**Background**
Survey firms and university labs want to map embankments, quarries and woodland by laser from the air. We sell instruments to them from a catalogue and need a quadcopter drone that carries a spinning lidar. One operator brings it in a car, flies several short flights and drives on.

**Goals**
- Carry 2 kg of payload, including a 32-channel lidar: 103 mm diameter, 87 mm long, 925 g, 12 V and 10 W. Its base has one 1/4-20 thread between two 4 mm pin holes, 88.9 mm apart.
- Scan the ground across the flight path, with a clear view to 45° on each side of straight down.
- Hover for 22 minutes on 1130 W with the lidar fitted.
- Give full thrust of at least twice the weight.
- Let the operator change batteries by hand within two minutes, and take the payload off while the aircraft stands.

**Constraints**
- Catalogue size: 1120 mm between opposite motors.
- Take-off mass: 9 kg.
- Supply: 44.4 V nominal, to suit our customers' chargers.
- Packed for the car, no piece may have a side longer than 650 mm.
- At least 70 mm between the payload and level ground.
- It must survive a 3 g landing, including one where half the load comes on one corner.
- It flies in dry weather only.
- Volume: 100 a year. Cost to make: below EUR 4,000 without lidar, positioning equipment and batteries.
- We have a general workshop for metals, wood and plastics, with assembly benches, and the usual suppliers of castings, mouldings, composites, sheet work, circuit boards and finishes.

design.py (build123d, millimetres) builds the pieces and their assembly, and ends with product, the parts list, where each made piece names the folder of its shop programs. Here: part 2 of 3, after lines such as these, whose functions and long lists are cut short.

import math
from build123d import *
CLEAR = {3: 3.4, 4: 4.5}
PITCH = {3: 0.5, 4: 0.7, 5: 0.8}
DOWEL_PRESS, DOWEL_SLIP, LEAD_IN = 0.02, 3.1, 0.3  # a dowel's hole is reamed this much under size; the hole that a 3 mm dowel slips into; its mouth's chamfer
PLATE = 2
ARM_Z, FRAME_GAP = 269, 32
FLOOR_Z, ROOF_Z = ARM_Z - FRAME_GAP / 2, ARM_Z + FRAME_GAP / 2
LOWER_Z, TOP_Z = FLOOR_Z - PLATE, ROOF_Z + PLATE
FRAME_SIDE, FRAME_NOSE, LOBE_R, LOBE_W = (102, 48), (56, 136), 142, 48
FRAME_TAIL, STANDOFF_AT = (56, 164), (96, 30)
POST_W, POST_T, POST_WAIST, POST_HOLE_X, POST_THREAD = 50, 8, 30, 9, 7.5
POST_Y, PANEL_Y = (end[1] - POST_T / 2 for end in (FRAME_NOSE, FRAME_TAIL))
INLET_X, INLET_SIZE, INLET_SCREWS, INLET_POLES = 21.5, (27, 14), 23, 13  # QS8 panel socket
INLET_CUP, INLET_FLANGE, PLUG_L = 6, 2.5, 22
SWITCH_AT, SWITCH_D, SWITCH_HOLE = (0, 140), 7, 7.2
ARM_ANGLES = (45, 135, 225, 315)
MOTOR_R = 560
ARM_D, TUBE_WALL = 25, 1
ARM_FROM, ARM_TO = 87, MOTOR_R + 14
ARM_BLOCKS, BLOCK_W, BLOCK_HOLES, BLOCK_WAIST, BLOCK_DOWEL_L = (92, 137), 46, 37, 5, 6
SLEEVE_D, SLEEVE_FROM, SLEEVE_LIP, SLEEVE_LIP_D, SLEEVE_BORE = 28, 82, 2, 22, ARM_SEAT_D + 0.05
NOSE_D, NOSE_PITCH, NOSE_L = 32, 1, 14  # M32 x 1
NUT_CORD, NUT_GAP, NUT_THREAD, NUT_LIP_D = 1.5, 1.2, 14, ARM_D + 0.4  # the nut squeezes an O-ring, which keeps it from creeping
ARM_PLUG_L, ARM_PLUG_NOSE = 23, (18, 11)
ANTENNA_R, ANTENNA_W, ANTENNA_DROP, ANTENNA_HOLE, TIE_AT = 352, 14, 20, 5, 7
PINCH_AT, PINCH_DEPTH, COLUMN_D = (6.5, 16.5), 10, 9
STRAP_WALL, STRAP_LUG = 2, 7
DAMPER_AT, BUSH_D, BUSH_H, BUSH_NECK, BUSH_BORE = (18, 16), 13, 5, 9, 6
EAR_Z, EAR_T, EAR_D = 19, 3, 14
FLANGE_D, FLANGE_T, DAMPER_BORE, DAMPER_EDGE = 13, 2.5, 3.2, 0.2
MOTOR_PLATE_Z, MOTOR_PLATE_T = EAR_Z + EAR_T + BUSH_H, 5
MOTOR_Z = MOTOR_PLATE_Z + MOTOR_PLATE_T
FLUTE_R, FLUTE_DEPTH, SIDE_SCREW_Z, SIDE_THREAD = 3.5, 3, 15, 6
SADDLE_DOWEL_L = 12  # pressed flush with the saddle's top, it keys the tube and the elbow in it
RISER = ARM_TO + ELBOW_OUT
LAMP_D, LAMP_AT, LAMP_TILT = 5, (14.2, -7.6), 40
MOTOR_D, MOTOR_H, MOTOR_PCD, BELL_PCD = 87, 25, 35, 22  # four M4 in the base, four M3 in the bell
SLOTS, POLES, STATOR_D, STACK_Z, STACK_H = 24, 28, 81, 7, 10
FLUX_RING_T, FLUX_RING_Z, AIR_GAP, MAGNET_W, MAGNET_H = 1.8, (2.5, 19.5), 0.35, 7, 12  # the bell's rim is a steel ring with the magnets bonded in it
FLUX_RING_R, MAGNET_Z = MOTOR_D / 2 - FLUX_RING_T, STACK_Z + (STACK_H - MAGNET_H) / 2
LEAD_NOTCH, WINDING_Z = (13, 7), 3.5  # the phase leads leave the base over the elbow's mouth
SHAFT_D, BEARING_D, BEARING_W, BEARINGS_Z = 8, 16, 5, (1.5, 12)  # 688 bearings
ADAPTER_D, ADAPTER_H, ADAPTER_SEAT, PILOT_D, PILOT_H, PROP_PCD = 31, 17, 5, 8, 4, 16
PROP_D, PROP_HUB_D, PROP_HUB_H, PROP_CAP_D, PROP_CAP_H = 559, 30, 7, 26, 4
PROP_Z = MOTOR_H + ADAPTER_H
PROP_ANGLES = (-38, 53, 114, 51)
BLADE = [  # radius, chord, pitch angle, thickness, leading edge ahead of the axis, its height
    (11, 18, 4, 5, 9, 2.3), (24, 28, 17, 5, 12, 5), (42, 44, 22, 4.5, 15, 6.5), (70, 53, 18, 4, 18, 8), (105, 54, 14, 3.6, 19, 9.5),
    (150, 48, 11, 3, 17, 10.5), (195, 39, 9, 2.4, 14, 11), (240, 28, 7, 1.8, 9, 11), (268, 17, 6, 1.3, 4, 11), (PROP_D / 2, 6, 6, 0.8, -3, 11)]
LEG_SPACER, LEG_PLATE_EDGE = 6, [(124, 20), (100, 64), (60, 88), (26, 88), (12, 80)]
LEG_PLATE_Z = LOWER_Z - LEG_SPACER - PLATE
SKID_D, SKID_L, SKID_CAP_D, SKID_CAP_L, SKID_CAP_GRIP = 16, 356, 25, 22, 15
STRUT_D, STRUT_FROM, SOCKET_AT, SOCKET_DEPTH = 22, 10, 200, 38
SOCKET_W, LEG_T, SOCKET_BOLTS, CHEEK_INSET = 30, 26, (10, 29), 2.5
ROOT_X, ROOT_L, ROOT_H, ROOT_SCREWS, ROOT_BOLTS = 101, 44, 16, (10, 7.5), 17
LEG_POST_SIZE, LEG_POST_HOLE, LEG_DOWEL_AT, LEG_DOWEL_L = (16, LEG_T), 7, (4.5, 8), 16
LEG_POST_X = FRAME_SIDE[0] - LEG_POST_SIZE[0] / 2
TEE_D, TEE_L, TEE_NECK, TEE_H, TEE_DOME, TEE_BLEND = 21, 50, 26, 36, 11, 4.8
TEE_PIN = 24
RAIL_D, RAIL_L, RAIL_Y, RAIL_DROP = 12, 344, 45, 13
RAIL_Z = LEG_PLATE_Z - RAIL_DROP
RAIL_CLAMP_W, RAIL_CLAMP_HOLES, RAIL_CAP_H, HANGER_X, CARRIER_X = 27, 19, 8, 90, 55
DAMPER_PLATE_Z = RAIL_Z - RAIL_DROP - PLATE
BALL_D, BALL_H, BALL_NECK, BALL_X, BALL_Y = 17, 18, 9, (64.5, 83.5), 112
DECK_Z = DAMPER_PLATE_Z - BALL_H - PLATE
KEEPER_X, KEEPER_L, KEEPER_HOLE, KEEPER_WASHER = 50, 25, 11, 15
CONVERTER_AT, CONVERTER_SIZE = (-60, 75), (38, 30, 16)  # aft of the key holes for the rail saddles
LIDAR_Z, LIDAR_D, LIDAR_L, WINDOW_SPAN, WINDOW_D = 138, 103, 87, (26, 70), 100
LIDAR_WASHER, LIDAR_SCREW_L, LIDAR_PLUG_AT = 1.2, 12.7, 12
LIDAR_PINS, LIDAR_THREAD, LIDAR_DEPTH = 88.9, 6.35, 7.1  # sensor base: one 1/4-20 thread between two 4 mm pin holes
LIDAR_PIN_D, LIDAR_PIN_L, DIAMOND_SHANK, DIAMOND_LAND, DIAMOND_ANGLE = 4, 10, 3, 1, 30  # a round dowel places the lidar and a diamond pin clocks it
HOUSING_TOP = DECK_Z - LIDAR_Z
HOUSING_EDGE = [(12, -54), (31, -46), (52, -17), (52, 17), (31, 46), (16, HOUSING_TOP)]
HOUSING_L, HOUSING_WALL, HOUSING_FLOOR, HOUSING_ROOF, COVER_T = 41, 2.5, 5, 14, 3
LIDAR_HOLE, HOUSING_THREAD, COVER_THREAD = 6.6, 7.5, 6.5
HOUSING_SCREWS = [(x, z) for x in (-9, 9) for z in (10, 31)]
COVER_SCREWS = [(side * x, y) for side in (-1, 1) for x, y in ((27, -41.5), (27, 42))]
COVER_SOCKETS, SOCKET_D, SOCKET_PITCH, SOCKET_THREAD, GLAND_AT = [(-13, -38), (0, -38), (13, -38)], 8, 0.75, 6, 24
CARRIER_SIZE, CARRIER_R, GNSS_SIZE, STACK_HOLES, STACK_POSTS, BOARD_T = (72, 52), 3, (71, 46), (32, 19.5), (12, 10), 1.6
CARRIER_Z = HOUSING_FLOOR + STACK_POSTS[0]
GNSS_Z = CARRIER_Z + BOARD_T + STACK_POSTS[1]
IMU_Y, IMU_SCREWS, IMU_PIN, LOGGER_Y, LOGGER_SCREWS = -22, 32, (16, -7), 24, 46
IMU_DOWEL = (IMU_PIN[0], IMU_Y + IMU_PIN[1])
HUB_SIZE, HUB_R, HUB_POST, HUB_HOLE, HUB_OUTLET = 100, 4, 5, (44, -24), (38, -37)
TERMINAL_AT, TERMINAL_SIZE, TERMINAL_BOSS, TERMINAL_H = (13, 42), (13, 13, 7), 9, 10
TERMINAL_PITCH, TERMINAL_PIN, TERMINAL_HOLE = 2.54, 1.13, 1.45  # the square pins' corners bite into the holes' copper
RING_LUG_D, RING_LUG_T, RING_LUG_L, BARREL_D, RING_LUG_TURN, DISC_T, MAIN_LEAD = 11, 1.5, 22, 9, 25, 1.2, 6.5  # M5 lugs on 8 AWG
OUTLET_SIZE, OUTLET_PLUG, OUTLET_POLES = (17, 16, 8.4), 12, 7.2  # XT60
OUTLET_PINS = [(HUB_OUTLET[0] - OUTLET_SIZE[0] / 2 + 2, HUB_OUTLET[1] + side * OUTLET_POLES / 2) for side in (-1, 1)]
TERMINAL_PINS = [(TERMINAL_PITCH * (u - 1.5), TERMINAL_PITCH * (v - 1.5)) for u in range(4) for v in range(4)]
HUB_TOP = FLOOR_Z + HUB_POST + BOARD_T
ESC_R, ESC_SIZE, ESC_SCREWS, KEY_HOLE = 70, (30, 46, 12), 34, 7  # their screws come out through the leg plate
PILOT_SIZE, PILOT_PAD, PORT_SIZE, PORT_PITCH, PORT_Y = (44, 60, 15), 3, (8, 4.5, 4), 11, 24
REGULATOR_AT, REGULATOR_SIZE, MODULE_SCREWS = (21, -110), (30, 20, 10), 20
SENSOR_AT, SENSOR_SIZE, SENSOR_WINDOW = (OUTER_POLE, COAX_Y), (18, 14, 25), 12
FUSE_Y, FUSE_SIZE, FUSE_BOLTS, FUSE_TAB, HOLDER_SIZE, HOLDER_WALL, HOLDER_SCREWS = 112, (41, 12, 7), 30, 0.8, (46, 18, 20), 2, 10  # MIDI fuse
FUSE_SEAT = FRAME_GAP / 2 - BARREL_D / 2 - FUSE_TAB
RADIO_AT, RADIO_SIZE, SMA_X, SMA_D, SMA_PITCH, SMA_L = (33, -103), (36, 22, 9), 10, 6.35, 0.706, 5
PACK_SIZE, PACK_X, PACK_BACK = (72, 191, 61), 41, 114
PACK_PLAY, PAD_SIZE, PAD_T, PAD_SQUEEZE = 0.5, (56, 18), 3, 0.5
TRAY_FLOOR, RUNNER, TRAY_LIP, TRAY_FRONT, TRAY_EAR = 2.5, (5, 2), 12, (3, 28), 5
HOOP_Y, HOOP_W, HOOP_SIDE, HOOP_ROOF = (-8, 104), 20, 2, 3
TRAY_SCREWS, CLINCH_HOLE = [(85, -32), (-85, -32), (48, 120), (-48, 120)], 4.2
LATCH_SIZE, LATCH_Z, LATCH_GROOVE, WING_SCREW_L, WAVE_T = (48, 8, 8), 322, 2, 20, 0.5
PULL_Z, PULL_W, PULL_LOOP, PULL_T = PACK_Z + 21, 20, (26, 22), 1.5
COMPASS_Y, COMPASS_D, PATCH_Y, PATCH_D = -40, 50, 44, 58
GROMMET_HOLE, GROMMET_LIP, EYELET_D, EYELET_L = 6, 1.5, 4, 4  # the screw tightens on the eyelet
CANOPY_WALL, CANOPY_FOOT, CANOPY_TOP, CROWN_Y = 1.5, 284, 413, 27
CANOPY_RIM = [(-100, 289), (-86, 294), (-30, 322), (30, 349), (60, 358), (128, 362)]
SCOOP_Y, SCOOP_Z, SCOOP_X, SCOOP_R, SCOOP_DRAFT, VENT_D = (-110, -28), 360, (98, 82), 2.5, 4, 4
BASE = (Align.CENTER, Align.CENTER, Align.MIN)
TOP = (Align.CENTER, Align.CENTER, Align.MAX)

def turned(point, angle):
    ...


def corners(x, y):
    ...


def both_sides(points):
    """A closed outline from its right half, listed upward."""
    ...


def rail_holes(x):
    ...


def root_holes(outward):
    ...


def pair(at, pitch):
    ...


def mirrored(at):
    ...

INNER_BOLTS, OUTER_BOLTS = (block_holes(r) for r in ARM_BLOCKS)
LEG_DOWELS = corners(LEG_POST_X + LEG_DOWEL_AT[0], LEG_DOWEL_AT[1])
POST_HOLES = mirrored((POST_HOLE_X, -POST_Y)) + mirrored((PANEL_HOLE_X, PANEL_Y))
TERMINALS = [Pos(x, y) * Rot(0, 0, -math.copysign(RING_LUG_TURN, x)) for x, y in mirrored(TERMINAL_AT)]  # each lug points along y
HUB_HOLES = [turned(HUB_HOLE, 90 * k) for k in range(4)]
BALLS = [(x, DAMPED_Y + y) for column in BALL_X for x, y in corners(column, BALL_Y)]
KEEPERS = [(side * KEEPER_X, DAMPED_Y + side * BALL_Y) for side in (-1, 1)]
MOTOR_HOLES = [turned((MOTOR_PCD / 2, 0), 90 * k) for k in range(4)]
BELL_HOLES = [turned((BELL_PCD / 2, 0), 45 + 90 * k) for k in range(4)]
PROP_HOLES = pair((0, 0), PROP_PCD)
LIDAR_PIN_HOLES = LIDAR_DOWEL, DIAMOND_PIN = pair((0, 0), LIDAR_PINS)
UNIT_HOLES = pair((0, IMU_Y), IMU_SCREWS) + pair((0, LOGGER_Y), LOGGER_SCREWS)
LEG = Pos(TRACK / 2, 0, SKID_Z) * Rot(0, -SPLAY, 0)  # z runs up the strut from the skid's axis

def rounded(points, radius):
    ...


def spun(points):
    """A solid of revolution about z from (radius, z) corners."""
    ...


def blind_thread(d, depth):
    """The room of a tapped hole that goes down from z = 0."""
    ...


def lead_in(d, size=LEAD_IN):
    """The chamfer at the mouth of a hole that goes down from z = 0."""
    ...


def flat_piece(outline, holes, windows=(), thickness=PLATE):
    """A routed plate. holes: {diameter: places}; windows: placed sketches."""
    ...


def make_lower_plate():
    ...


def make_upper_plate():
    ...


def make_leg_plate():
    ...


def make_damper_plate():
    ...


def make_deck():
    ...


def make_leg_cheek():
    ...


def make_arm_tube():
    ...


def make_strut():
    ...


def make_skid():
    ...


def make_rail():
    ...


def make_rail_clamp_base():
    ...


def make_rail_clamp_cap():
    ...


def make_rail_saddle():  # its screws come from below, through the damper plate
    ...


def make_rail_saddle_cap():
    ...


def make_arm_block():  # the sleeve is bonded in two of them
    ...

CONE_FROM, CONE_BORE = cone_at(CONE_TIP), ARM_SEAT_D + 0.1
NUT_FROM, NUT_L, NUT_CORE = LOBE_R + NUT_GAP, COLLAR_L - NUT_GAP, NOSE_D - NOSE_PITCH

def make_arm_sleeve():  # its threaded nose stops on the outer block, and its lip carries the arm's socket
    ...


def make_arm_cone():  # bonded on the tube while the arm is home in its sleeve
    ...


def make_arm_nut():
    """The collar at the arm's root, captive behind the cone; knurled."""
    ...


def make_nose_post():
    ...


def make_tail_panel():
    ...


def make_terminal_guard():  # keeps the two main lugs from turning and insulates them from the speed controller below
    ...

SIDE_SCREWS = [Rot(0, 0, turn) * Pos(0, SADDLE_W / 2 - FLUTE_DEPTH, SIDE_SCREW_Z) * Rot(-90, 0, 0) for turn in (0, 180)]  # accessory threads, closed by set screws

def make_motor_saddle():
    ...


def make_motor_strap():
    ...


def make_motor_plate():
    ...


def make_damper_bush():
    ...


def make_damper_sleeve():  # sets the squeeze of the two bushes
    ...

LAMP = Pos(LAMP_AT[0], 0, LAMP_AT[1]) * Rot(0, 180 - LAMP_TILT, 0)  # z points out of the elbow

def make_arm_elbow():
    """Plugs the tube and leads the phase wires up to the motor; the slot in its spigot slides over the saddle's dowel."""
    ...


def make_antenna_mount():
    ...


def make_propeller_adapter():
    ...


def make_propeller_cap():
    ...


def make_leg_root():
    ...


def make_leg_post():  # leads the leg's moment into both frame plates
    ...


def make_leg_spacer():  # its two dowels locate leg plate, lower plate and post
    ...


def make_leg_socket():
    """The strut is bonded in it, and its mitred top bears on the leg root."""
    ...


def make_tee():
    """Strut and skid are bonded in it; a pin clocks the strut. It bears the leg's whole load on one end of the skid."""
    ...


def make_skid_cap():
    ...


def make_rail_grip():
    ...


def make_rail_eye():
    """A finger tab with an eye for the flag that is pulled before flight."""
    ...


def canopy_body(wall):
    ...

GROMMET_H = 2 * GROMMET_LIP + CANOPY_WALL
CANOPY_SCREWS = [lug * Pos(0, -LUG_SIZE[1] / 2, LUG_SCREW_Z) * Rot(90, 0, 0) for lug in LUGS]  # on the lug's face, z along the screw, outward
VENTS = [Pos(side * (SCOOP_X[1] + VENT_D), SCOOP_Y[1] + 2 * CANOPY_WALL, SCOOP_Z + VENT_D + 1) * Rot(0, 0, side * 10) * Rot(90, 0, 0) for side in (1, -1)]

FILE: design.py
def canopy_rim():
    """The rim seen from the side: level at the nose, rising over the arms to show the batteries."""
    return Edge.make_spline([Vector(*point) for point in CANOPY_RIM], tangents=[Vector(1, 0), Vector(1, 0)], scale=False)


def make_canopy():
    with BuildPart() as part:
        add(canopy_body(0))
        with BuildSketch(Plane.YZ):
            with BuildLine():
                Polyline(CANOPY_RIM[-1], (150, CANOPY_RIM[-1][1]), (150, 270), (-150, 270), (-150, CANOPY_RIM[0][1]), CANOPY_RIM[0])
                add(canopy_rim())
            make_face()
        extrude(amount=110, both=True, mode=Mode.SUBTRACT)
        add(canopy_body(CANOPY_WALL), mode=Mode.SUBTRACT)
        with Locations(*VENTS):
            Cylinder(VENT_D / 2, 4 * CANOPY_WALL, align=BASE, mode=Mode.SUBTRACT)
        with Locations(*CANOPY_SCREWS):
            Cylinder(GROMMET_HOLE / 2, GROMMET_H, align=BASE, mode=Mode.SUBTRACT)
    return part.part


# ================================================================ mapping unit; z runs aft from the lidar's base, y is up
def housing_outline():
    return rounded(both_sides(HOUSING_EDGE), 8)


def housing_room():
    with BuildSketch() as room:
        offset(housing_outline(), -HOUSING_WALL)
        with Locations((0, HOUSING_TOP - HOUSING_ROOF)):
            Rectangle(LIDAR_D, HOUSING_ROOF, align=(Align.CENTER, Align.MIN), mode=Mode.SUBTRACT)
        with Locations(*COVER_SCREWS):
            Circle(4.5, mode=Mode.SUBTRACT)
        fillet([v for v in room.vertices() if min(math.dist((v.X, v.Y), at) for at in COVER_SCREWS) < 4.6], 5)
    return room.sketch


def make_payload_housing():
    with BuildPart() as part:
        extrude(housing_outline(), amount=HOUSING_L)
        extrude(Pos(0, 0, HOUSING_FLOOR) * housing_room(), amount=HOUSING_L, mode=Mode.SUBTRACT)
        with BuildSketch():
            Circle(LIDAR_HOLE / 2)
            with Locations(LIDAR_DOWEL):
                Circle((LIDAR_PIN_D - DOWEL_PRESS) / 2)
            with Locations(DIAMOND_PIN):
                Circle((DIAMOND_SHANK - DOWEL_PRESS) / 2)
            with Locations(IMU_DOWEL):
                Circle((3 - DOWEL_PRESS) / 2)
            with Locations(*corners(*STACK_HOLES), *UNIT_HOLES):
                Circle(1.5)
        extrude(amount=HOUSING_FLOOR, mode=Mode.SUBTRACT)
        for at, d in ((LIDAR_DOWEL, LIDAR_PIN_D), (DIAMOND_PIN, DIAMOND_SHANK)):  # the dowel is pressed through until flush with the floor, the diamond pin to its shoulder
            with Locations(Pos(*at) * Rot(180, 0, 0)):
                add(lead_in(d), mode=Mode.SUBTRACT)
        with Locations(*((x, y, HOUSING_L) for x, y in COVER_SCREWS)):
            add(blind_thread(3, COVER_THREAD), mode=Mode.SUBTRACT)
        with Locations(*(Pos(x, HOUSING_TOP, z) * Rot(-90, 0, 0) for x, z in HOUSING_SCREWS)):
            add(blind_thread(4, HOUSING_THREAD), mode=Mode.SUBTRACT)
        with Locations((HOUSING_EDGE[2][0], 0, GLAND_AT)):
            Cylinder(SOCKET_D / 2, 3 * HOUSING_WALL, rotation=(0, 90, 0), mode=Mode.SUBTRACT)
    return part.part


def make_payload_cover():
    return flat_piece(housing_outline(), {CLEAR[3]: COVER_SCREWS, SOCKET_D: COVER_SOCKETS}, thickness=COVER_T)


def make_carrier_board():
    return flat_piece(RectangleRounded(*CARRIER_SIZE, CARRIER_R), {3.2: corners(*STACK_HOLES)}, thickness=BOARD_T)


def make_distribution_board():
    pins = [turned(pin, 90 * k) for k in range(4) for pin in OUTLET_PINS]
    pressed = [(x + u, y + v) for x, y in mirrored(TERMINAL_AT) for u, v in TERMINAL_PINS]
    return flat_piece(RectangleRounded(HUB_SIZE, HUB_SIZE, HUB_R), {3.2: HUB_HOLES, 2.7: pins, TERMINAL_HOLE: pressed}, thickness=BOARD_T)


# ================================================================ bought: motor, its inside
def make_motor_base():
    with BuildPart() as part:
        seat, waist = BEARING_D / 2, BEARING_D / 2 - 1
        add(spun([(seat, 0), (35, 0), (36, 2), (27, 2), (27, STACK_Z + STACK_H), (25.5, STACK_Z + STACK_H), (25.5, 2), (21, 2), (21, 7.5), (11, 7.5),
                  (11, BEARINGS_Z[1] + BEARING_W), (seat, BEARINGS_Z[1] + BEARING_W), (seat, BEARINGS_Z[1]), (waist, BEARINGS_Z[1]),
                  (waist, BEARINGS_Z[0] + BEARING_W), (seat, BEARINGS_Z[0] + BEARING_W)]))
        with BuildSketch():
            with Locations(*MOTOR_HOLES):
                Circle(2)
            with PolarLocations(31, 6, 30):
                SlotOverall(14, 4.5, rotation=90)
            with Locations((RISER - MOTOR_R, 0)):
                SlotOverall(*LEAD_NOTCH, rotation=90)
        extrude(amount=7.5, mode=Mode.SUBTRACT)
    return part.part


def make_motor_stator():
    with BuildPart() as part:
        with BuildSketch(Plane.XY.offset(STACK_Z)):
            Circle(STATOR_D / 2)
            Circle(27, mode=Mode.SUBTRACT)
            slot = [(30, -1.8), (39.2, -3), (39.2, -1), (41, -1), (41, 1), (39.2, 1), (39.2, 3), (30, 1.8)]
            with PolarLocations(0, SLOTS, 180 / SLOTS):
                Polygon(*slot, align=None, mode=Mode.SUBTRACT)
        extrude(amount=STACK_H)
    return part.part


def make_motor_winding():
    with BuildPart() as coil:
        with BuildSketch(Plane.YZ.offset(30.5)):
            with Locations((0, STACK_Z + STACK_H / 2)):
                RectangleRounded(7.4, STACK_H + 5, 2.5)
                Rectangle(4.5, STACK_H, mode=Mode.SUBTRACT)
        extrude(amount=8)
    with BuildPart() as part:
        add(spun([(31, WINDING_Z), (34, WINDING_Z), (34, 5), (31, 5)]))
        with PolarLocations(0, SLOTS):
            add(coil.part)
    return part.part


def make_motor_bell():
    r, spigot, shoulder = MOTOR_D / 2, MAGNET_Z + MAGNET_H, FLUX_RING_Z[1]
    with BuildPart() as part:
        add(spun([(FLUX_RING_R - 1, spigot), (FLUX_RING_R, spigot), (FLUX_RING_R, shoulder), (r, shoulder), (r, MOTOR_H - 3), (r - 1.5, MOTOR_H - 1.5), (ADAPTER_D / 2 + 1, MOTOR_H),
                  (SHAFT_D / 2, MOTOR_H), (SHAFT_D / 2, 18), (ADAPTER_D / 2 - 1, 18), (ADAPTER_D / 2 + 2, MOTOR_H - 2.5), (FLUX_RING_R - 1, MOTOR_H - 4)]))
        with BuildSketch(Plane.XY.offset(18)):
            with PolarLocations(0, 6):
                add(rounded([(20, -7), (35, -15), (38, 0), (35, 15), (20, 7)], 2.5))
            with Locations(*BELL_HOLES):
                Circle(1.5)
        extrude(amount=MOTOR_H, mode=Mode.SUBTRACT)
    return part.part


def make_motor_flux_ring():
    low, high = FLUX_RING_Z
    return ring(MOTOR_D, 2 * FLUX_RING_R, high - low, low)


def make_motor_magnets():
    """With the bed of glue between them."""
    with BuildPart() as part:
        with BuildSketch(Plane.XY.offset(MAGNET_Z)):
            Circle(MOTOR_D / 2)
            Circle(FLUX_RING_R - 0.2, mode=Mode.SUBTRACT)
            with PolarLocations(STATOR_D / 2 + AIR_GAP, POLES):
                Rectangle(FLUX_RING_T, MAGNET_W, align=(Align.MIN, Align.CENTER))
            Circle(FLUX_RING_R, mode=Mode.INTERSECT)
        extrude(amount=MAGNET_H)
    return part.part


def make_motor_shaft():
    r, top = SHAFT_D / 2, BEARINGS_Z[1] + BEARING_W
    return spun([(0, 0.5), (r + 1.2, 0.5), (r + 1.2, BEARINGS_Z[0]), (r, BEARINGS_Z[0]), (r, top), (r + 1.2, top), (r + 1.2, top + 1), (r, top + 1),
                 (r, MOTOR_H + 2.5), (r - 0.5, MOTOR_H + 3), (0, MOTOR_H + 3)])


def ring(outer, inner, height, z=0):
    return spun([(inner / 2, z), (outer / 2, z), (outer / 2, z + height), (inner / 2, z + height)])


def make_bearing_inner_ring():
    return ring(10.6, SHAFT_D, BEARING_W)


def make_bearing_outer_ring():
    return ring(BEARING_D, 10.7, BEARING_W)


def propeller(hand):
    """22 x 7.4 inch; hand 1 turns anticlockwise seen from above."""
    with BuildPart() as blade:
        for radius, chord, angle, thick, lead, height in BLADE:
            camber = [(0, 0), (0.08, 0.55), (0.3, 0.85), (0.65, 0.6), (1, 0.04), (1, -0.04), (0.65, -0.02), (0.3, -0.15), (0.08, -0.25)]
            points = [turned((-u * chord, v * thick), angle) for u, v in camber]
            points = [Vector(radius, hand * (lead + y), height + z) for y, z in points]
            add(Face(Wire([Edge.make_spline([*points[5:], *points[:5]], parameters=list(range(9))), Edge.make_line(points[4], points[5])])))
        loft()
    with BuildPart() as part:
        with PolarLocations(0, 2):
            add(blade.part)
        Cylinder(ADAPTER_D / 2 + 0.5, 20, align=TOP, mode=Mode.SUBTRACT)
        Cylinder(PROP_HUB_D / 2, PROP_HUB_H, align=BASE)
        with Locations((0, 0, PROP_HUB_H)):
            Cylinder(PROP_HUB_D / 2, 5, align=BASE, mode=Mode.SUBTRACT)
            Hole(PILOT_D / 2, PROP_HUB_H)
            with Locations(*PROP_HOLES):
                Hole(1.6, PROP_HUB_H)
    return part.part


def make_ccw_propeller():
    return propeller(1)


def make_cw_propeller():
    return propeller(-1)


# ================================================================ bought: lidar
def make_lidar_base():
    r, top = LIDAR_D / 2, WINDOW_SPAN[0]
    with BuildPart() as part:
        add(spun([(LIDAR_THREAD / 2, 0), (r - 1, 0), (r, 1), (r, top - 1), (r - 1, top), (r - 4, top), (r - 4, 8), (10, 8), (10, 20), (6, 20), (6, 60), (0, 60),
                  (0, LIDAR_DEPTH), (LIDAR_THREAD / 2, LIDAR_DEPTH)]))
        with Locations(*LIDAR_PIN_HOLES):
            Cylinder(2.03, 5.5, align=BASE, mode=Mode.SUBTRACT)
    return part.part


def make_lidar_window():
    return ring(WINDOW_D, WINDOW_D - 5, WINDOW_SPAN[1] - WINDOW_SPAN[0], WINDOW_SPAN[0])


def make_lidar_cap():
    r = LIDAR_D / 2 - 0.5
    with BuildPart() as part:
        add(spun([(r - 3.5, WINDOW_SPAN[1]), (r, WINDOW_SPAN[1]), (r, LIDAR_L), (0, LIDAR_L), (0, LIDAR_L - 3), (r - 3.5, LIDAR_L - 3)]))
        fillet(part.edges().sort_by(Axis.Z)[-1], 2)
    return part.part


def make_lidar_stator():
    return ring(44, 20, 7, 11)


def make_lidar_head():
    """Magnet cup, turntable, hub, the optics block with its sending and receiving lens, and the counterweight."""
    with BuildPart() as part:
        add(spun([(22.5, 11), (26, 11), (26, 21), (44, 21), (44, 24), (11, 24), (11, 60), (6.03, 60), (6.03, 20), (10, 20), (10, 21), (22.5, 21)]))
        with Locations((0, -21, 24)):
            Box(52, 18, 40, align=BASE)
        with Locations(*((x, -34, 47) for x in (-13, 13))):
            Cylinder(10.5, 8, rotation=(90, 0, 0))
        with Locations((0, 30, 24)):
            Box(28, 22, 44, align=BASE)
    return part.part


def make_lidar_boards():
    """Laser and receiver boards under the round signal board."""
    with BuildPart() as part:
        with Locations(*((x, 22, 24) for x in (-24, -16, 16, 24))):
            Box(BOARD_T, 26, 44, align=BASE)
        with Locations((0, 0, 68)):
            Cylinder(44, BOARD_T, align=BASE)
    return part.part


def make_lidar_plug():
    with BuildPart() as part:
        with Locations(Pos(-LIDAR_D / 2 + 1, 0, LIDAR_PLUG_AT) * Rot(0, -90, 0)):
            add(spun([(0, 0), (5, 0), (5, 8), (3.5, 11), (0, 11)]))
        Cylinder(LIDAR_D / 2, LIDAR_L, align=BASE, mode=Mode.SUBTRACT)
    return part.part


# ================================================================ bought: electrics
def module(size, screws=0, depth=5.5, radius=2):
    """A cased unit standing on z = 0, with two M3 threads in its underside."""
    with BuildPart() as part:
        with BuildSketch():
            RectangleRounded(*size[:2], radius)
        extrude(amount=size[2])
        chamfer(part.edges().group_by(Axis.Z)[-1], 0.8)
        if screws:
            with Locations(*pair((0, 0), screws)):
                Cylinder(1.5, depth, align=BASE, mode=Mode.SUBTRACT)
    return part.part


def make_speed_controller():
    width, length, height = ESC_SIZE
    with BuildPart() as part:
        add(module((length, width, height), ESC_SCREWS))
        with Locations((0, 0, height)):
            with GridLocations(0, 4, 1, 6):
                Box(length, 2, 3, align=TOP, mode=Mode.SUBTRACT)
    return part.part


def make_flight_controller():
    with BuildPart() as part:
        add(module(PILOT_SIZE, radius=4))
        with Locations((0, 0, PILOT_SIZE[2])):
            with GridLocations(PORT_PITCH, 2 * PORT_Y, 3, 2):
                Box(*PORT_SIZE, align=TOP, mode=Mode.SUBTRACT)
    return part.part


def make_controller_pad():
    return module((PILOT_SIZE[0] - 6, PILOT_SIZE[1] - 8, PILOT_PAD))


def make_battery():
    with BuildPart() as part:
        Box(*PACK_SIZE, align=BASE)
        fillet(part.edges(), 3)
    return part.part


def make_battery_pull():
    """A finger loop on a patch that is stuck to the pack's end; y runs aft."""
    with BuildPart() as part:
        with BuildSketch(Plane.YZ):
            with Locations((PULL_LOOP[0] / 2, 0)):
                RectangleRounded(*PULL_LOOP, 8)
                RectangleRounded(*(v - 2 * PULL_T for v in PULL_LOOP), 8 - PULL_T, mode=Mode.SUBTRACT)
            Rectangle(PULL_T, PULL_LOOP[1] + 12, align=(Align.MIN, Align.CENTER))
        extrude(amount=PULL_W / 2, both=True)
    return part.part


def keyed(width, height):
    """The outline of a plug that goes in one way only."""
    w, h = width / 2, height / 2
    with BuildSketch() as sketch:
        Polygon((-w, -h), (w - 2, -h), (w, 2 - h), (w, h - 2), (w - 2, h), (-w, h), align=None)
    return sketch.sketch


def hexagon(flats):
    with BuildSketch() as sketch:
        RegularPolygon(flats / 2, 6, major_radius=False)
    return sketch.sketch


def make_battery_inlet():
    """z runs aft from the panel's outer face."""
    with BuildPart() as part:
        with BuildSketch():
            RectangleRounded(*INLET_SIZE, 2.6)
        extrude(amount=-POST_T)
        with Locations(*((x, 0, -POST_T) for x, _ in pair((0, 0), INLET_POLES))):
            Cylinder(4.5, INLET_CUP, align=TOP)
        with BuildSketch():
            RectangleRounded(INLET_SIZE[0] + 2, INLET_SCREWS + 7, 6)
            with Locations((0, INLET_SCREWS / 2), (0, -INLET_SCREWS / 2)):
                Circle(1.6, mode=Mode.SUBTRACT)
        extrude(amount=INLET_FLANGE)
        with BuildSketch(Plane.XY.offset(INLET_FLANGE)):
            add(keyed(24, 11))
        extrude(amount=-9.5, mode=Mode.SUBTRACT)
    return part.part


def make_battery_plug():
    with BuildPart() as part:
        with BuildSketch(Plane.XY.offset(INLET_FLANGE)):
            add(keyed(24.04, 11.04))
        extrude(amount=-9)
        with BuildSketch(Plane.XY.offset(INLET_FLANGE)):
            RectangleRounded(*INLET_SIZE, 2.6)
        extrude(amount=PLUG_L)
    return part.part


def arm_contacts(d):
    """Round with a flat, so that plug and socket mate one way only."""
    with BuildSketch() as sketch:
        Circle(d / 2)
        with Locations((d / 2 - 1.5, 0)):
            Rectangle(d, d, align=(Align.MIN, Align.CENTER), mode=Mode.SUBTRACT)
    return sketch.sketch


def make_arm_socket():
    """z runs outward from the sleeve's inner end."""
    body, flange, face = SLEEVE_LIP_D / 2 - 0.05, SLEEVE_BORE / 2 - 0.05, ARM_FROM - SLEEVE_FROM - 0.5
    with BuildPart() as part:
        add(spun([(0, 0), (body, 0), (body, SLEEVE_LIP), (flange, SLEEVE_LIP), (flange, face), (0, face)]))
        extrude(Pos(0, 0, face) * arm_contacts(ARM_PLUG_NOSE[0] + 0.04), amount=ARM_PLUG_NOSE[1])
        chamfer(part.edges().group_by(Axis.Z)[-1], 0.8)
    return part.part


def make_arm_plug():
    """Bonded flush in the tube's root; it lines the key slot."""
    with BuildPart() as part:
        Cylinder(ARM_D / 2 - TUBE_WALL - 0.05, ARM_PLUG_L, align=BASE)
        chamfer(part.edges().sort_by(Axis.Z)[-1], 0.8)
        extrude(arm_contacts(ARM_PLUG_NOSE[0]), amount=ARM_PLUG_NOSE[1], mode=Mode.SUBTRACT)
    return part.part


OUTLET_MOUTH = Plane((OUTLET_SIZE[0] / 2, 0, OUTLET_SIZE[2] / 2), x_dir=(0, 1, 0), z_dir=(1, 0, 0))


def make_motor_outlet():
    """XT60 socket lying on the board, open to +x."""
    with BuildPart() as part:
        Box(*OUTLET_SIZE, align=BASE)
        with BuildSketch(OUTLET_MOUTH):
            add(keyed(13.6, 6))
        extrude(amount=-7.5, mode=Mode.SUBTRACT)
    return part.part


def make_motor_plug():
    with BuildPart() as part:
        with BuildSketch(OUTLET_MOUTH):
            add(keyed(13.64, 6.04))
        extrude(amount=-7)
        with BuildSketch(OUTLET_MOUTH):
            add(keyed(15.6, 8))
        extrude(amount=OUTLET_PLUG)
    return part.part


def make_power_terminal():
    with BuildPart() as part:
        Box(*TERMINAL_SIZE, align=BASE)
        Cylinder(TERMINAL_BOSS / 2, TERMINAL_H, align=BASE)
        with Locations(*TERMINAL_PINS):
            Box(TERMINAL_PIN, TERMINAL_PIN, 3, align=TOP)
        with Locations((0, 0, TERMINAL_H)):
            Hole(2.5, TERMINAL_H - 1)
    return part.part


def make_ring_lug():
    with BuildPart() as part:
        with BuildSketch():
            Circle(RING_LUG_D / 2)
            Rectangle(BARREL_D, BARREL_D + 1, align=(Align.CENTER, Align.MIN))
            Circle(2.65, mode=Mode.SUBTRACT)
        extrude(amount=RING_LUG_T)
        with Locations((0, (BARREL_D + RING_LUG_L) / 2, BARREL_D / 2 + 0.01)):
            Cylinder(BARREL_D / 2, RING_LUG_L - BARREL_D, rotation=(90, 0, 0))
    return part.part


HOLDER_ROOM = [size - 2 * HOLDER_WALL for size in HOLDER_SIZE[:2]]


def make_fuse_holder():
    """The notches in its rear wall keep the lugs from turning."""
    with BuildPart() as part:
        add(module(HOLDER_SIZE, HOLDER_SCREWS))
        with Locations((0, 0, FUSE_SEAT)):
            Box(*HOLDER_ROOM, HOLDER_SIZE[2], align=BASE, mode=Mode.SUBTRACT)
            with Locations(*pair((0, 0), FUSE_BOLTS)):
                Hole(2.5, 8)
                Box(BARREL_D + 0.4, HOLDER_SIZE[1], HOLDER_SIZE[2], align=(Align.CENTER, Align.MIN, Align.MIN), mode=Mode.SUBTRACT)
    return part.part


def make_fuse_lid():
    with BuildPart() as part:
        add(module((*HOLDER_SIZE[:2], 1.5)))
        Box(*(size + 0.04 for size in HOLDER_ROOM), 2, align=TOP)
    return part.part


def make_main_fuse():
    with BuildPart() as part:
        with BuildSketch():
            RectangleRounded(*FUSE_SIZE[:2], 2)
            with Locations(*pair((0, 0), FUSE_BOLTS)):
                Circle(2.65, mode=Mode.SUBTRACT)
        extrude(amount=FUSE_TAB)
        Box(FUSE_BOLTS / 2, *FUSE_SIZE[1:], align=BASE)
    return part.part


def make_current_sensor():
    """The plus lead and its lug pass through its window."""
    with BuildPart() as part:
        add(module(SENSOR_SIZE))
        with Locations((0, 0, FRAME_GAP / 2)):
            Cylinder(SENSOR_WINDOW / 2, 2 * SENSOR_SIZE[1], rotation=(90, 0, 0), mode=Mode.SUBTRACT)
    return part.part


def radio():
    with BuildPart() as part:
        add(module(RADIO_SIZE))
        with Locations((SMA_X, 0, RADIO_SIZE[2])):
            Hole(SMA_D / 2, SMA_L + 1)
    return part.part


def whip(length):
    with BuildPart() as part:
        add(spun([(0, -SMA_L), (SMA_D / 2, -SMA_L), (SMA_D / 2, 0), (4.5, 0), (4.5, 10), (3.5, 14), (3, length), (0, length)]))
        fillet(part.edges().sort_by(Axis.Z)[-1], 2)
    return part.part


def make_arming_switch():
    """Its shoulder lies under the plate, whose top is z = 0."""
    with BuildPart() as part:
        add(spun([(0, -14), (4.75, -14), (4.75, -PLATE), (SWITCH_D / 2, -PLATE), (SWITCH_D / 2, 4), (2, 4), (2, 8), (0, 8)]))
        with Locations((0, 0, -14)):
            Box(6, 0.6, 5, align=TOP)
    return part.part


def panel_nut(thread):
    return nut(10, 2, thread)


def puck(d, height, screws=0):
    with BuildPart() as part:
        Cylinder(d / 2, height, align=BASE)
        fillet(part.edges().sort_by(Axis.Z)[-1], 6)
        if screws:
            with Locations(*pair((0, 0), screws)):
                Cylinder(1.5, 5.5, align=BASE, mode=Mode.SUBTRACT)
    return part.part


PATCH_PLUG = (10, 10)  # the SMA plug on the survey antenna: its height, and how far it stands out


def make_survey_antenna():
    with BuildPart() as part:
        add(puck(PATCH_D, 20, 2 * MODULE_SCREWS))
        with Locations((0, PATCH_D / 2, PATCH_PLUG[0])):
            Cylinder(3.9, 2 * PATCH_PLUG[1], rotation=(90, 0, 0))
    return part.part


def make_stub_antenna():
    """Each radio's second port, for a long-range whip that is screwed on in the field."""
    with BuildPart() as part:
        add(spun([(0, 5), (0, -10), (2, -10), (3, -8), (3, -3), (3.15, -3), (3.15, 5)]))
        extrude(hexagon(8), amount=-3)
    return part.part


def make_arm_lamp():
    with BuildPart() as part:
        Cylinder(LAMP_D / 2, 5)
        fillet(part.edges().sort_by(Axis.Z)[-1], 2)
    return part.part


def make_cable_tie():
    with BuildSketch() as inside:
        Circle(ARM_D / 2)
        with Locations((0, -ANTENNA_DROP)):
            Rectangle(ANTENNA_W, 1, align=(Align.CENTER, Align.MIN))
        make_hull()
    with BuildPart() as part:
        with BuildSketch(Plane.YZ):
            offset(inside.sketch, 0.9)
            add(inside.sketch, mode=Mode.SUBTRACT)
        extrude(amount=1.25, both=True)
    return part.part


def eared_unit(size, screws, pin=None):
    """A sensor block on a flange."""
    with BuildPart() as part:
        with BuildSketch():
            RectangleRounded(screws + 7, size[1], 2)
            with Locations(*pair((0, 0), screws)):
                Circle(1.6, mode=Mode.SUBTRACT)
            if pin:
                with Locations(pin):
                    Circle(1.52, mode=Mode.SUBTRACT)
        extrude(amount=2)
        add(module(size))
    return part.part


def make_navigation_board():
    with BuildPart() as part:
        with BuildSketch():
            RectangleRounded(*GNSS_SIZE, 2)
            with Locations(*corners(*STACK_HOLES)):
                Circle(1.6, mode=Mode.SUBTRACT)
        extrude(amount=BOARD_T)
        with Locations((-12, 0, BOARD_T), (12, 0, BOARD_T)):
            Box(22, 34, 3.5, align=BASE)
    return part.part


def make_panel_socket():
    """z runs outward from the wall's outer face."""
    with BuildPart() as part:
        add(spun([(0, -SOCKET_THREAD), (SOCKET_D / 2, -SOCKET_THREAD), (SOCKET_D / 2, 2), (4.5, 2), (4.5, 7), (3, 10), (0, 10)]))
        extrude(hexagon(10), amount=2)
    return part.part


def make_damper_ball():
    neck, r = BALL_NECK / 2, BALL_D / 2
    with BuildPart() as part:
        with BuildSketch(Plane.XZ):
            with BuildLine():
                Polyline((6, 0), (neck, 0), (neck, -PLATE), (6, -PLATE), (5, -PLATE - 1.5), (3, -PLATE - 1.5), (3, BALL_H + PLATE + 1.5), (5, BALL_H + PLATE + 1.5),
                         (6, BALL_H + PLATE), (neck, BALL_H + PLATE), (neck, BALL_H), (6, BALL_H))
                ThreePointArc((6, BALL_H), (r, BALL_H / 2), (6, 0))
            make_face()
        revolve(axis=Axis.Z)
    return part.part


def grommet(hole, bore, wall):
    """Stands on its lower lip."""
    lip, neck, height = hole / 2 + GROMMET_LIP, hole / 2, wall + 2 * GROMMET_LIP
    return spun([(bore / 2, 0), (lip - 0.8, 0), (lip, 0.8), (lip, GROMMET_LIP), (neck, GROMMET_LIP), (neck, height - GROMMET_LIP), (lip, height - GROMMET_LIP),
                 (lip, height - 0.8), (lip - 0.8, height), (bore / 2, height)])


def make_rail_plug():
    with BuildPart() as part:
        Cylinder(RAIL_D / 2, 3, align=BASE)
        fillet(part.edges().sort_by(Axis.Z)[-1], 2.5)
        Cylinder(RAIL_D / 2 - TUBE_WALL - 0.1, 8, align=TOP)
    return part.part


# ================================================================ bought: fasteners
def screw(d, length, head, key):
    """head: its outline above the shank; the origin is the face that bears on the work."""
    with BuildPart() as part:
        add(spun([(0, -length), (d / 2 - 0.35, -length), (d / 2, 0.35 - length), *head]))
        with BuildSketch(Plane.XY.offset(head[-1][1])):
            RegularPolygon(key / 2, 6, major_radius=False)
        extrude(amount=-0.4 * d, mode=Mode.SUBTRACT)
    return part.part


def button_screw(d, length):
    return screw(d, length, [(d / 2, 0), (0.95 * d, 0), (0.95 * d, 0.08 * d), (0.8 * d, 0.3 * d), (0.45 * d, 0.55 * d), (0, 0.55 * d)], {3: 2, 4: 2.5, 5: 3}[d])


def cap_screw(d, length):
    r, key = {3: (2.75, 2.5), 4: (3.5, 3), LIDAR_THREAD: (4.75, 4.76)}[d]
    return screw(d, length, [(d / 2, 0), (r, 0), (r, 0.9 * d), (r - 0.25, d), (0, d)], key)


def countersunk_screw(length):
    return screw(3, length, [(1.5, -1.86), (3.36, 0), (0, 0)], 2)


def set_screw(length):
    with BuildPart() as part:
        add(spun([(0, -length), (1.15, -length), (1.5, 0.35 - length), (1.5, 0), (0, 0)]))
        extrude(hexagon(1.5), amount=-2, mode=Mode.SUBTRACT)
    return part.part

def make_wing_screw():
    """Its wings lie along x."""
    with BuildPart() as part:
        add(spun([(0, -WING_SCREW_L), (1.65, -WING_SCREW_L), (2, 0.35 - WING_SCREW_L), (2, 0), (4, 0), (3.2, 5), (0, 5)]))
        with BuildSketch(Plane.XZ):
            add(rounded(both_sides([(4, 1), (11, 5), (11, 12), (5, 12), (2, 4.5)]), 1.2))
        extrude(amount=1, both=True)
    return part.part


def make_clinch_nut():
    return spun([(1.5, -0.9), (CLINCH_HOLE / 2, -0.9), (CLINCH_HOLE / 2, 0), (3.15, 0), (3.15, 1.5), (1.5, 1.5)])


def make_nut_ring():
    with BuildPart() as part:
        Torus((NOSE_D + NUT_CORD) / 2, NUT_CORD / 2)
    return part.part


def nut(flats, height, thread):
    with BuildPart() as part:
        extrude(hexagon(flats), amount=height)
        Hole(thread / 2)
    return part.part


def make_lock_nut():
    with BuildPart() as part:
        extrude(hexagon(5.5), amount=2.4)
        Cylinder(2.6, 4, align=BASE)
        Hole(1.5)
    return part.part


def dowel(d, length):
    with BuildPart() as part:
        Cylinder(d / 2, length, align=BASE)
        chamfer(part.edges().filter_by(GeomType.CIRCLE), d / 10)
    return part.part


def make_diamond_pin():
    """Its shank stands on the shoulder at z = 0. The head below bears on two lands only; it is pressed in with them square to the line of the two pins, which runs along x."""
    r, land, slope = LIDAR_PIN_D / 2, DIAMOND_LAND / 2, math.tan(math.radians(DIAMOND_ANGLE))
    half_width = land + math.sqrt(r ** 2 - land ** 2) * slope
    with BuildPart() as part:
        Cylinder(r, LIDAR_PIN_L / 2, align=TOP)
        Cylinder(DIAMOND_SHANK / 2, LIDAR_PIN_L / 2, align=BASE)
        chamfer([part.edges().sort_by(Axis.Z)[end] for end in (0, -1)], LEAD_IN)
        with BuildSketch():
            Circle(LIDAR_PIN_D)
            Polygon((half_width, 0), (0, half_width / slope), (-half_width, 0), (0, -half_width / slope), align=None, mode=Mode.SUBTRACT)
        extrude(amount=-LIDAR_PIN_L / 2, mode=Mode.SUBTRACT)
    return part.part


def standoff(length, stud=0):
    """Hexagon 5.5 with M3 threads; with a stud, that takes the place of the lower thread."""
    with BuildPart() as part:
        extrude(hexagon(5.5), amount=length)
        with Locations((0, 0, length)):
            Hole(1.5, min(length - 1, 9))
        if stud:
            Cylinder(1.5, stud, align=TOP)
        else:
            Cylinder(1.5, 9, align=BASE, mode=Mode.SUBTRACT)
    return part.part


# ================================================================ for the product's lists
def threads(d, start, end, places=((0, 0),), male=False, pitch=None):
    return [{"male": male, "d": d, "pitch": pitch or PITCH[d], "from": [*at, start], "to": [*at, end]} for at in places]


def cable(d, colour, points, frame=Pos(0, 0, 0)):
    """Runs straight from point to point and rounds each corner at a little over three diameters."""
    points = [(frame * Pos(*p)).position for p in points]
    ways = [(b - a).normalized() for a, b in zip(points, points[1:])]
    through = [(points[0], ways[0])]
    for corner, before, after in zip(points[1:], ways, ways[1:]):
        half, radius = math.radians(before.get_angle(after)) / 2, 3.2 * d
        inward = (after - before).normalized() * radius * (1 / math.cos(half) - 1)
        through += [(corner - before * radius * math.tan(half), before), (corner + inward, (before + after).normalized()), (corner + after * radius * math.tan(half), after)]
    through.append((points[-1], ways[-1]))
    return {"d": d, "finish": f"{colour} rubber", "through": [["frame", [round(v, 2) for v in p], [round(v, 4) for v in way]] for p, way in through]}


if __name__ == "__main__":
    UP = Rot(180, 0, 0)  # a screw that goes in from below
    ALONG_X = Rot(0, 90, 0)
    ARMS = [Pos(0, 0, ARM_Z) * Rot(0, 0, angle) for angle in ARM_ANGLES]
    FRONT_ARMS = ARMS[2:]
    MOUNTS = [arm * Pos(MOTOR_R, 0, 0) for arm in ARMS]
    MOTORS = [mount * Pos(0, 0, MOTOR_Z) for mount in MOUNTS]
    ROTORS = [Pos(motor.position) * Rot(0, 0, angle) for motor, angle in zip(MOTORS, PROP_ANGLES)]
    BAYS = [Rot(0, 0, 90 * k) for k in range(4)]
    SIDES = BAYS[::2]
    LEGS = [side * LEG for side in SIDES]
    ROOTS = [side * Pos(ROOT_X, 0, LEG_PLATE_Z) for side in SIDES]
    LEG_BOLTS = [place for leg, root in zip(LEGS, ROOTS) for place in (
        *(root * Pos(x, 0, -ROOT_H / 2) for x in (ROOT_BOLTS, -ROOT_BOLTS)), *(leg * Pos(0, 0, SOCKET_AT + z) for z in SOCKET_BOLTS))]
    HANGERS = [Pos(x, y, RAIL_Z) for x, y in corners(HANGER_X, RAIL_Y)]
    CARRIERS = [Pos(x, y, RAIL_Z) * UP for x, y in corners(CARRIER_X, RAIL_Y)]
    LIDAR = Plane((0, 0, LIDAR_Z), x_dir=(1, 0, 0), z_dir=(0, -1, 0)).location
    HOUSING = Plane((0, 0, LIDAR_Z), x_dir=(-1, 0, 0), z_dir=(0, 1, 0)).location
    TAIL = Pos(0, FRAME_TAIL[1], ARM_Z) * Rot(-90, 0, 0)
    INLETS = [TAIL * Pos(x, 0, 0) for x in (INLET_X, -INLET_X)]
    FUSE = Pos(0, FUSE_Y, FLOOR_Z)
    LUG_SEATS = [*(Pos(0, 0, HUB_TOP + TERMINAL_H) * lug for lug in TERMINALS), *(FUSE * Pos(x, y, FUSE_SEAT + FUSE_TAB) for x, y in pair((0, 0), FUSE_BOLTS))]
    RADIOS = [Pos(x, y, TOP_Z) * side for (x, y), side in zip(mirrored(RADIO_AT), SIDES)]
    ROOF_PADS, FRONT_PAD_Z = [place for y in HOOP_Y for place in mirrored((PACK_X, y))], TOP_Z + TRAY_FRONT[1] - PAD_SIZE[1] / 2 - 1
    LATCH = Pos(0, PACK_BACK, LATCH_Z) * Rot(-90, 0, 0)
    GLAND = HOUSING * Pos(HOUSING_EDGE[2][0], 0, GLAND_AT) * ALONG_X
    SOCKETS = [HOUSING * Pos(x, y, HOUSING_L + COVER_T) for x, y in COVER_SOCKETS]

    def at(places, z, way=Rot(0, 0, 0), frames=(Pos(0, 0, 0),)):
        return [frame * Pos(x, y, z) * way for frame in frames for x, y in places]

    def copies(piece, places):
        return [place * piece for place in places]

    m3 = {length: button_screw(3, length) for length in (5, 6, 8, 10, 14, 20, 35)}
    m4 = {length: button_screw(4, length) for length in (8, 12)}
    lock_nut = make_lock_nut()

    assembly = Compound(children=[
        Pos(0, 0, LOWER_Z) * make_lower_plate(),  # Lower plate-1
        Pos(0, 0, ROOF_Z) * make_upper_plate(),  # Upper plate-1
        Pos(0, -POST_Y, ARM_Z) * make_nose_post(),  # Nose post-1
        Pos(0, PANEL_Y, ARM_Z) * make_tail_panel(),  # Tail panel-1
        *copies(standoff(FRAME_GAP), at(corners(*STANDOFF_AT), FLOOR_Z)),  # Frame standoff
        *copies(make_arm_block(), [arm * Pos(r, 0, 0) for r in ARM_BLOCKS for arm in ARMS]),  # Arm block
        *copies(dowel(3, BLOCK_DOWEL_L), [arm * Pos(r, 0, -tip) * UP for r, tip in zip(ARM_BLOCKS, (ARM_D / 2 - TUBE_WALL, SLEEVE_D / 2)) for arm in ARMS]),  # Arm dowel
        *copies(make_arm_sleeve(), [arm * Pos(SLEEVE_FROM, 0, 0) * ALONG_X for arm in ARMS]),  # Arm sleeve
        *copies(make_arm_socket(), [arm * Pos(SLEEVE_FROM, 0, 0) * ALONG_X for arm in ARMS]),  # Arm socket
        *copies(make_nut_ring(), [arm * Pos(LOBE_R + NUT_GAP / 2, 0, 0) * ALONG_X for arm in ARMS]),  # Arm nut ring
        *copies(m3[8], at(OUTER_BOLTS + POST_HOLES + corners(*STANDOFF_AT), LOWER_Z, UP)),  # Lower plate screw
        *copies(m3[8], at(INNER_BOLTS + OUTER_BOLTS + POST_HOLES + corners(*STANDOFF_AT), TOP_Z)),  # Upper plate screw

        *copies(make_arm_tube(), [arm * Pos(ARM_FROM, 0, 0) for arm in ARMS]),  # Arm tube
        *copies(make_arm_plug(), [arm * Pos(ARM_FROM, 0, 0) * ALONG_X for arm in ARMS]),  # Arm plug
        *copies(make_arm_cone(), [arm * Pos(CONE_FROM, 0, 0) * ALONG_X for arm in ARMS]),  # Arm cone
        *copies(make_arm_nut(), [arm * Pos(NUT_FROM, 0, 0) * ALONG_X for arm in ARMS]),  # Arm nut
        *copies(make_arm_elbow(), [arm * Pos(ARM_TO, 0, 0) for arm in ARMS]),  # Arm elbow
        *copies(make_arm_lamp(), [arm * Pos(ARM_TO, 0, 0) * LAMP for arm in ARMS]),  # Arm lamp
        *copies(make_antenna_mount(), [arm * Pos(ANTENNA_R, 0, 0) for arm in FRONT_ARMS]),  # Antenna mount
        *copies(make_stub_antenna(), [arm * Pos(ANTENNA_R, 0, -ANTENNA_DROP) for arm in FRONT_ARMS]),  # Stub antenna
        *copies(make_cable_tie(), [arm * Pos(ANTENNA_R + TIE_AT, 0, 0) for arm in FRONT_ARMS]),  # Cable tie
        *copies(make_motor_saddle(), MOUNTS),  # Motor saddle
        *copies(make_motor_strap(), at(mirrored((PINCH_AT[0], 0)), 0, frames=MOUNTS)),  # Motor strap
        *copies(dowel(3, SADDLE_DOWEL_L), at([(0, 0)], EAR_Z + EAR_T - SADDLE_DOWEL_L, frames=MOUNTS)),  # Saddle dowel
        *copies(set_screw(SIDE_THREAD - 1), [mount * seat for mount in MOUNTS for seat in SIDE_SCREWS]),  # Saddle set screw
        *copies(cap_screw(3, 16), at(corners(*PINCH_AT), -STRAP_LUG, UP, MOUNTS)),  # Pinch screw
        *copies(make_damper_bush(), [place for mount in MOUNTS for z, way in ((EAR_Z, UP), (EAR_Z + EAR_T, Rot(0, 0, 0))) for place in at(corners(*DAMPER_AT), z, way, [mount])]),  # Damper bush
        *copies(make_damper_sleeve(), at(corners(*DAMPER_AT), EAR_Z - BUSH_H, frames=MOUNTS)),  # Damper sleeve
        *copies(m3[20], at(corners(*DAMPER_AT), EAR_Z - BUSH_H - FLANGE_T, UP, MOUNTS)),  # Damper screw
        *copies(make_motor_plate(), at([(0, 0)], MOTOR_PLATE_Z, frames=MOUNTS)),  # Motor plate
        *copies(m4[12], at(MOTOR_HOLES, MOTOR_PLATE_Z, UP, MOUNTS)),  # Motor screw

        *copies(make_motor_base(), MOTORS),  # Motor base
        *copies(make_motor_stator(), MOTORS),  # Motor stator
        *copies(make_motor_winding(), MOTORS),  # Motor winding
        *copies(make_bearing_outer_ring(), [motor * Pos(0, 0, z) for motor in MOTORS for z in BEARINGS_Z]),  # Motor bearing outer ring
        *copies(make_bearing_inner_ring(), [rotor * Pos(0, 0, z) for rotor in ROTORS for z in BEARINGS_Z]),  # Motor bearing inner ring
        *copies(make_motor_shaft(), ROTORS),  # Motor shaft
        *copies(make_motor_bell(), ROTORS),  # Motor bell
        *copies(make_motor_flux_ring(), ROTORS),  # Motor flux ring
        *copies(make_motor_magnets(), ROTORS),  # Motor magnets
        *copies(make_propeller_adapter(), at([(0, 0)], MOTOR_H, frames=ROTORS)),  # Propeller adapter
        *copies(cap_screw(3, 10), at(BELL_HOLES, MOTOR_H + ADAPTER_SEAT, frames=ROTORS)),  # Adapter screw
        *copies(make_ccw_propeller(), at([(0, 0)], PROP_Z, frames=ROTORS[::2])),  # CCW propeller
        *copies(make_cw_propeller(), at([(0, 0)], PROP_Z, frames=ROTORS[1::2])),  # CW propeller
        *copies(make_propeller_cap(), at([(0, 0)], PROP_Z + PROP_HUB_H, frames=ROTORS)),  # Propeller cap
        *copies(countersunk_screw(20), at(PROP_HOLES, PROP_Z + PROP_HUB_H + PROP_CAP_H - 0.04, frames=ROTORS)),  # Propeller screw

        Pos(0, 0, LEG_PLATE_Z) * make_leg_plate(),  # Leg plate-1
        *copies(standoff(LEG_SPACER, 8), at(INNER_BOLTS, LOWER_Z, UP)),  # Leg plate spacer
        *copies(m3[6], at(INNER_BOLTS, LEG_PLATE_Z, UP)),  # Leg plate screw
        *copies(make_leg_spacer(), at([(LEG_POST_X, 0)], LEG_PLATE_Z + PLATE, frames=SIDES)),  # Leg spacer
        *copies(dowel(3, LEG_DOWEL_L), at(LEG_DOWELS, LEG_PLATE_Z)),  # Leg dowel
        *copies(make_leg_post(), at([(LEG_POST_X, 0)], FLOOR_Z, frames=SIDES)),  # Leg post
        *copies(cap_screw(4, 50), at(root_holes(-1), TOP_Z)),  # Inner root screw
        *copies(m4[12], at(root_holes(1), LEG_PLATE_Z + PLATE)),  # Outer root screw
        *copies(make_leg_root(), ROOTS),  # Leg root
        *copies(make_leg_socket(), [leg * Pos(0, 0, SOCKET_AT) for leg in LEGS]),  # Leg socket
        *copies(make_leg_cheek(), [root * Pos(0, y, 0) * Rot(90, 0, 0) for root in ROOTS for y in (-LEG_T / 2, LEG_T / 2 + PLATE)]),  # Leg cheek
        *copies(make_strut(), [leg * Pos(0, 0, STRUT_FROM) * Rot(0, -90, 0) for leg in LEGS]),  # Strut
        *copies(make_tee(), LEGS),  # Tee
        *copies(dowel(3, TEE_NECK), [leg * Pos(0, TEE_NECK / 2, TEE_PIN) * Rot(90, 0, 0) for leg in LEGS]),  # Tee pin
        *copies(make_skid(), [leg * Pos(0, -SKID_L / 2, 0) * Rot(0, 0, 90) for leg in LEGS]),  # Skid
        *copies(make_skid_cap(), [leg * Rot(tilt, 0, 0) * Pos(0, 0, SKID_L / 2 - SKID_CAP_GRIP) for leg in LEGS for tilt in (90, -90)]),  # Skid cap
        *copies(m3[35], [bolt * Rot(90, 0, 0) * Pos(0, 0, LEG_T / 2 + PLATE) for bolt in LEG_BOLTS]),  # Leg bolt
        *copies(lock_nut, [bolt * Rot(-90, 0, 0) * Pos(0, 0, LEG_T / 2 + PLATE) for bolt in LEG_BOLTS]),  # Leg nut

        *copies(make_rail(), at([(-RAIL_L / 2, -RAIL_Y), (-RAIL_L / 2, RAIL_Y)], RAIL_Z)),  # Rail
        Pos(-RAIL_L / 2, -RAIL_Y, RAIL_Z) * make_rail_grip(),  # Rail grip-1
        Pos(-RAIL_L / 2, RAIL_Y, RAIL_Z) * make_rail_eye(),  # Rail eye-1
        *copies(make_rail_plug(), at([(RAIL_L / 2, -RAIL_Y), (RAIL_L / 2, RAIL_Y)], RAIL_Z, ALONG_X)),  # Rail plug
        *copies(make_rail_clamp_base(), HANGERS),  # Rail clamp base
        *copies(make_rail_clamp_cap(), [clamp * UP for clamp in HANGERS]),  # Rail clamp cap
        *copies(m3[8], at(rail_holes(HANGER_X), LEG_PLATE_Z + PLATE)),  # Rail base screw
        *copies(m3[14], at(rail_holes(HANGER_X), RAIL_Z - RAIL_CAP_H, UP)),  # Rail cap screw
        *copies(make_rail_saddle(), CARRIERS),  # Rail saddle
        *copies(make_rail_saddle_cap(), [clamp * UP for clamp in CARRIERS]),  # Rail saddle cap
        *copies(m3[20], at(rail_holes(CARRIER_X), DAMPER_PLATE_Z, UP)),  # Rail saddle screw
        Pos(0, 0, DAMPER_PLATE_Z) * make_damper_plate(),  # Damper plate-1
        *copies(make_damper_ball(), at(BALLS, DECK_Z + PLATE)),  # Damper ball
        Pos(0, 0, DECK_Z) * make_deck(),  # Deck-1
        *copies(standoff(KEEPER_L), at(KEEPERS, DECK_Z + PLATE)),  # Keeper post
        *copies(ring(KEEPER_WASHER, 3.2, 1), at(KEEPERS, DECK_Z + PLATE + KEEPER_L)),  # Keeper washer
        *copies(m3[8], at(KEEPERS, DECK_Z, UP) + at(KEEPERS, DECK_Z + PLATE + KEEPER_L + 1)),  # Keeper screw
        Pos(*CONVERTER_AT, DECK_Z) * UP * module(CONVERTER_SIZE, MODULE_SCREWS),  # Payload converter-1
        *copies(m3[6], at(pair(CONVERTER_AT, MODULE_SCREWS), DECK_Z + PLATE)),  # Converter screw

        HOUSING * make_payload_housing(),  # Payload housing-1
        *copies(m4[8], at([(-x, z) for x, z in HOUSING_SCREWS], DECK_Z + PLATE)),  # Housing screw
        HOUSING * Pos(0, 0, HOUSING_L) * make_payload_cover(),  # Payload cover-1
        *copies(m3[8], at(COVER_SCREWS, HOUSING_L + COVER_T, frames=[HOUSING])),  # Cover screw
        *copies(make_panel_socket(), [*SOCKETS, GLAND]),  # Panel socket
        *copies(panel_nut(SOCKET_D), at([(0, 0)], -COVER_T, UP, SOCKETS) + at([(0, 0)], -HOUSING_WALL, UP, [GLAND])),  # Panel nut
        HOUSING * Pos(0, IMU_Y, HOUSING_FLOOR) * eared_unit((24, 24, 9), IMU_SCREWS, IMU_PIN),  # Inertial unit-1
        HOUSING * Pos(*IMU_DOWEL, 1) * dowel(3, 6),  # Inertial dowel-1
        HOUSING * Pos(0, LOGGER_Y, HOUSING_FLOOR) * eared_unit((38, 26, 8), LOGGER_SCREWS),  # Logger-1
        *copies(m3[6], at(UNIT_HOLES, HOUSING_FLOOR + 2, frames=[HOUSING])),  # Unit screw
        *copies(standoff(STACK_POSTS[0], 4.5), at(corners(*STACK_HOLES), HOUSING_FLOOR, frames=[HOUSING])),  # Carrier post
        HOUSING * Pos(0, 0, CARRIER_Z) * make_carrier_board(),  # Carrier board-1
        *copies(standoff(STACK_POSTS[1], 6), at(corners(*STACK_HOLES), CARRIER_Z + BOARD_T, frames=[HOUSING])),  # Navigation post
        HOUSING * Pos(0, 0, GNSS_Z) * make_navigation_board(),  # Navigation board-1
        *copies(m3[6], at(corners(*STACK_HOLES), GNSS_Z + BOARD_T, frames=[HOUSING])),  # Navigation screw
        HOUSING * Pos(*LIDAR_DOWEL, -LIDAR_PIN_L / 2) * dowel(LIDAR_PIN_D, LIDAR_PIN_L),  # Lidar dowel-1
        HOUSING * Pos(*DIAMOND_PIN, 0) * make_diamond_pin(),  # Lidar diamond pin-1
        HOUSING * Pos(0, 0, HOUSING_FLOOR) * ring(13, 7, LIDAR_WASHER),  # Lidar washer-1
        HOUSING * Pos(0, 0, HOUSING_FLOOR + LIDAR_WASHER) * cap_screw(LIDAR_THREAD, LIDAR_SCREW_L),  # Lidar screw-1
        LIDAR * make_lidar_base(),  # Lidar base-1
        LIDAR * make_lidar_window(),  # Lidar window-1
        LIDAR * make_lidar_cap(),  # Lidar cap-1
        LIDAR * make_lidar_plug(),  # Lidar plug-1
        LIDAR * make_lidar_stator(),  # Lidar stator-1
        LIDAR * make_lidar_head(),  # Lidar head-1
        LIDAR * make_lidar_boards(),  # Lidar electronics-1

        *copies(standoff(HUB_POST, 6), at(HUB_HOLES, FLOOR_Z)),  # Board post
        *copies(nut(5.5, 2.4, 3), at(HUB_HOLES, LOWER_Z, UP)),  # Board nut
        Pos(0, 0, FLOOR_Z + HUB_POST) * make_distribution_board(),  # Distribution board-1
        *copies(m3[5], at(HUB_HOLES, HUB_TOP)),  # Board screw
        *copies(make_motor_outlet(), at([HUB_OUTLET], HUB_TOP, frames=BAYS)),  # Motor outlet
        *copies(make_motor_plug(), at([HUB_OUTLET], HUB_TOP, frames=BAYS)),  # Motor plug
        *copies(make_power_terminal(), at(mirrored(TERMINAL_AT), HUB_TOP)),  # Power terminal
        Pos(0, 0, HUB_TOP + TERMINAL_SIZE[2]) * make_terminal_guard(),  # Terminal guard-1
        *copies(make_ring_lug(), LUG_SEATS),  # Ring lug
        *copies(ring(RING_LUG_D, 5.3, DISC_T), at([(0, 0)], RING_LUG_T, frames=LUG_SEATS)),  # Terminal washer
        *copies(button_screw(5, 10), at([(0, 0)], RING_LUG_T + DISC_T, frames=LUG_SEATS)),  # Terminal screw
        Pos(0, 0, HUB_TOP) * make_controller_pad(),  # Controller pad-1
        Pos(0, 0, HUB_TOP + PILOT_PAD) * make_flight_controller(),  # Flight controller-1
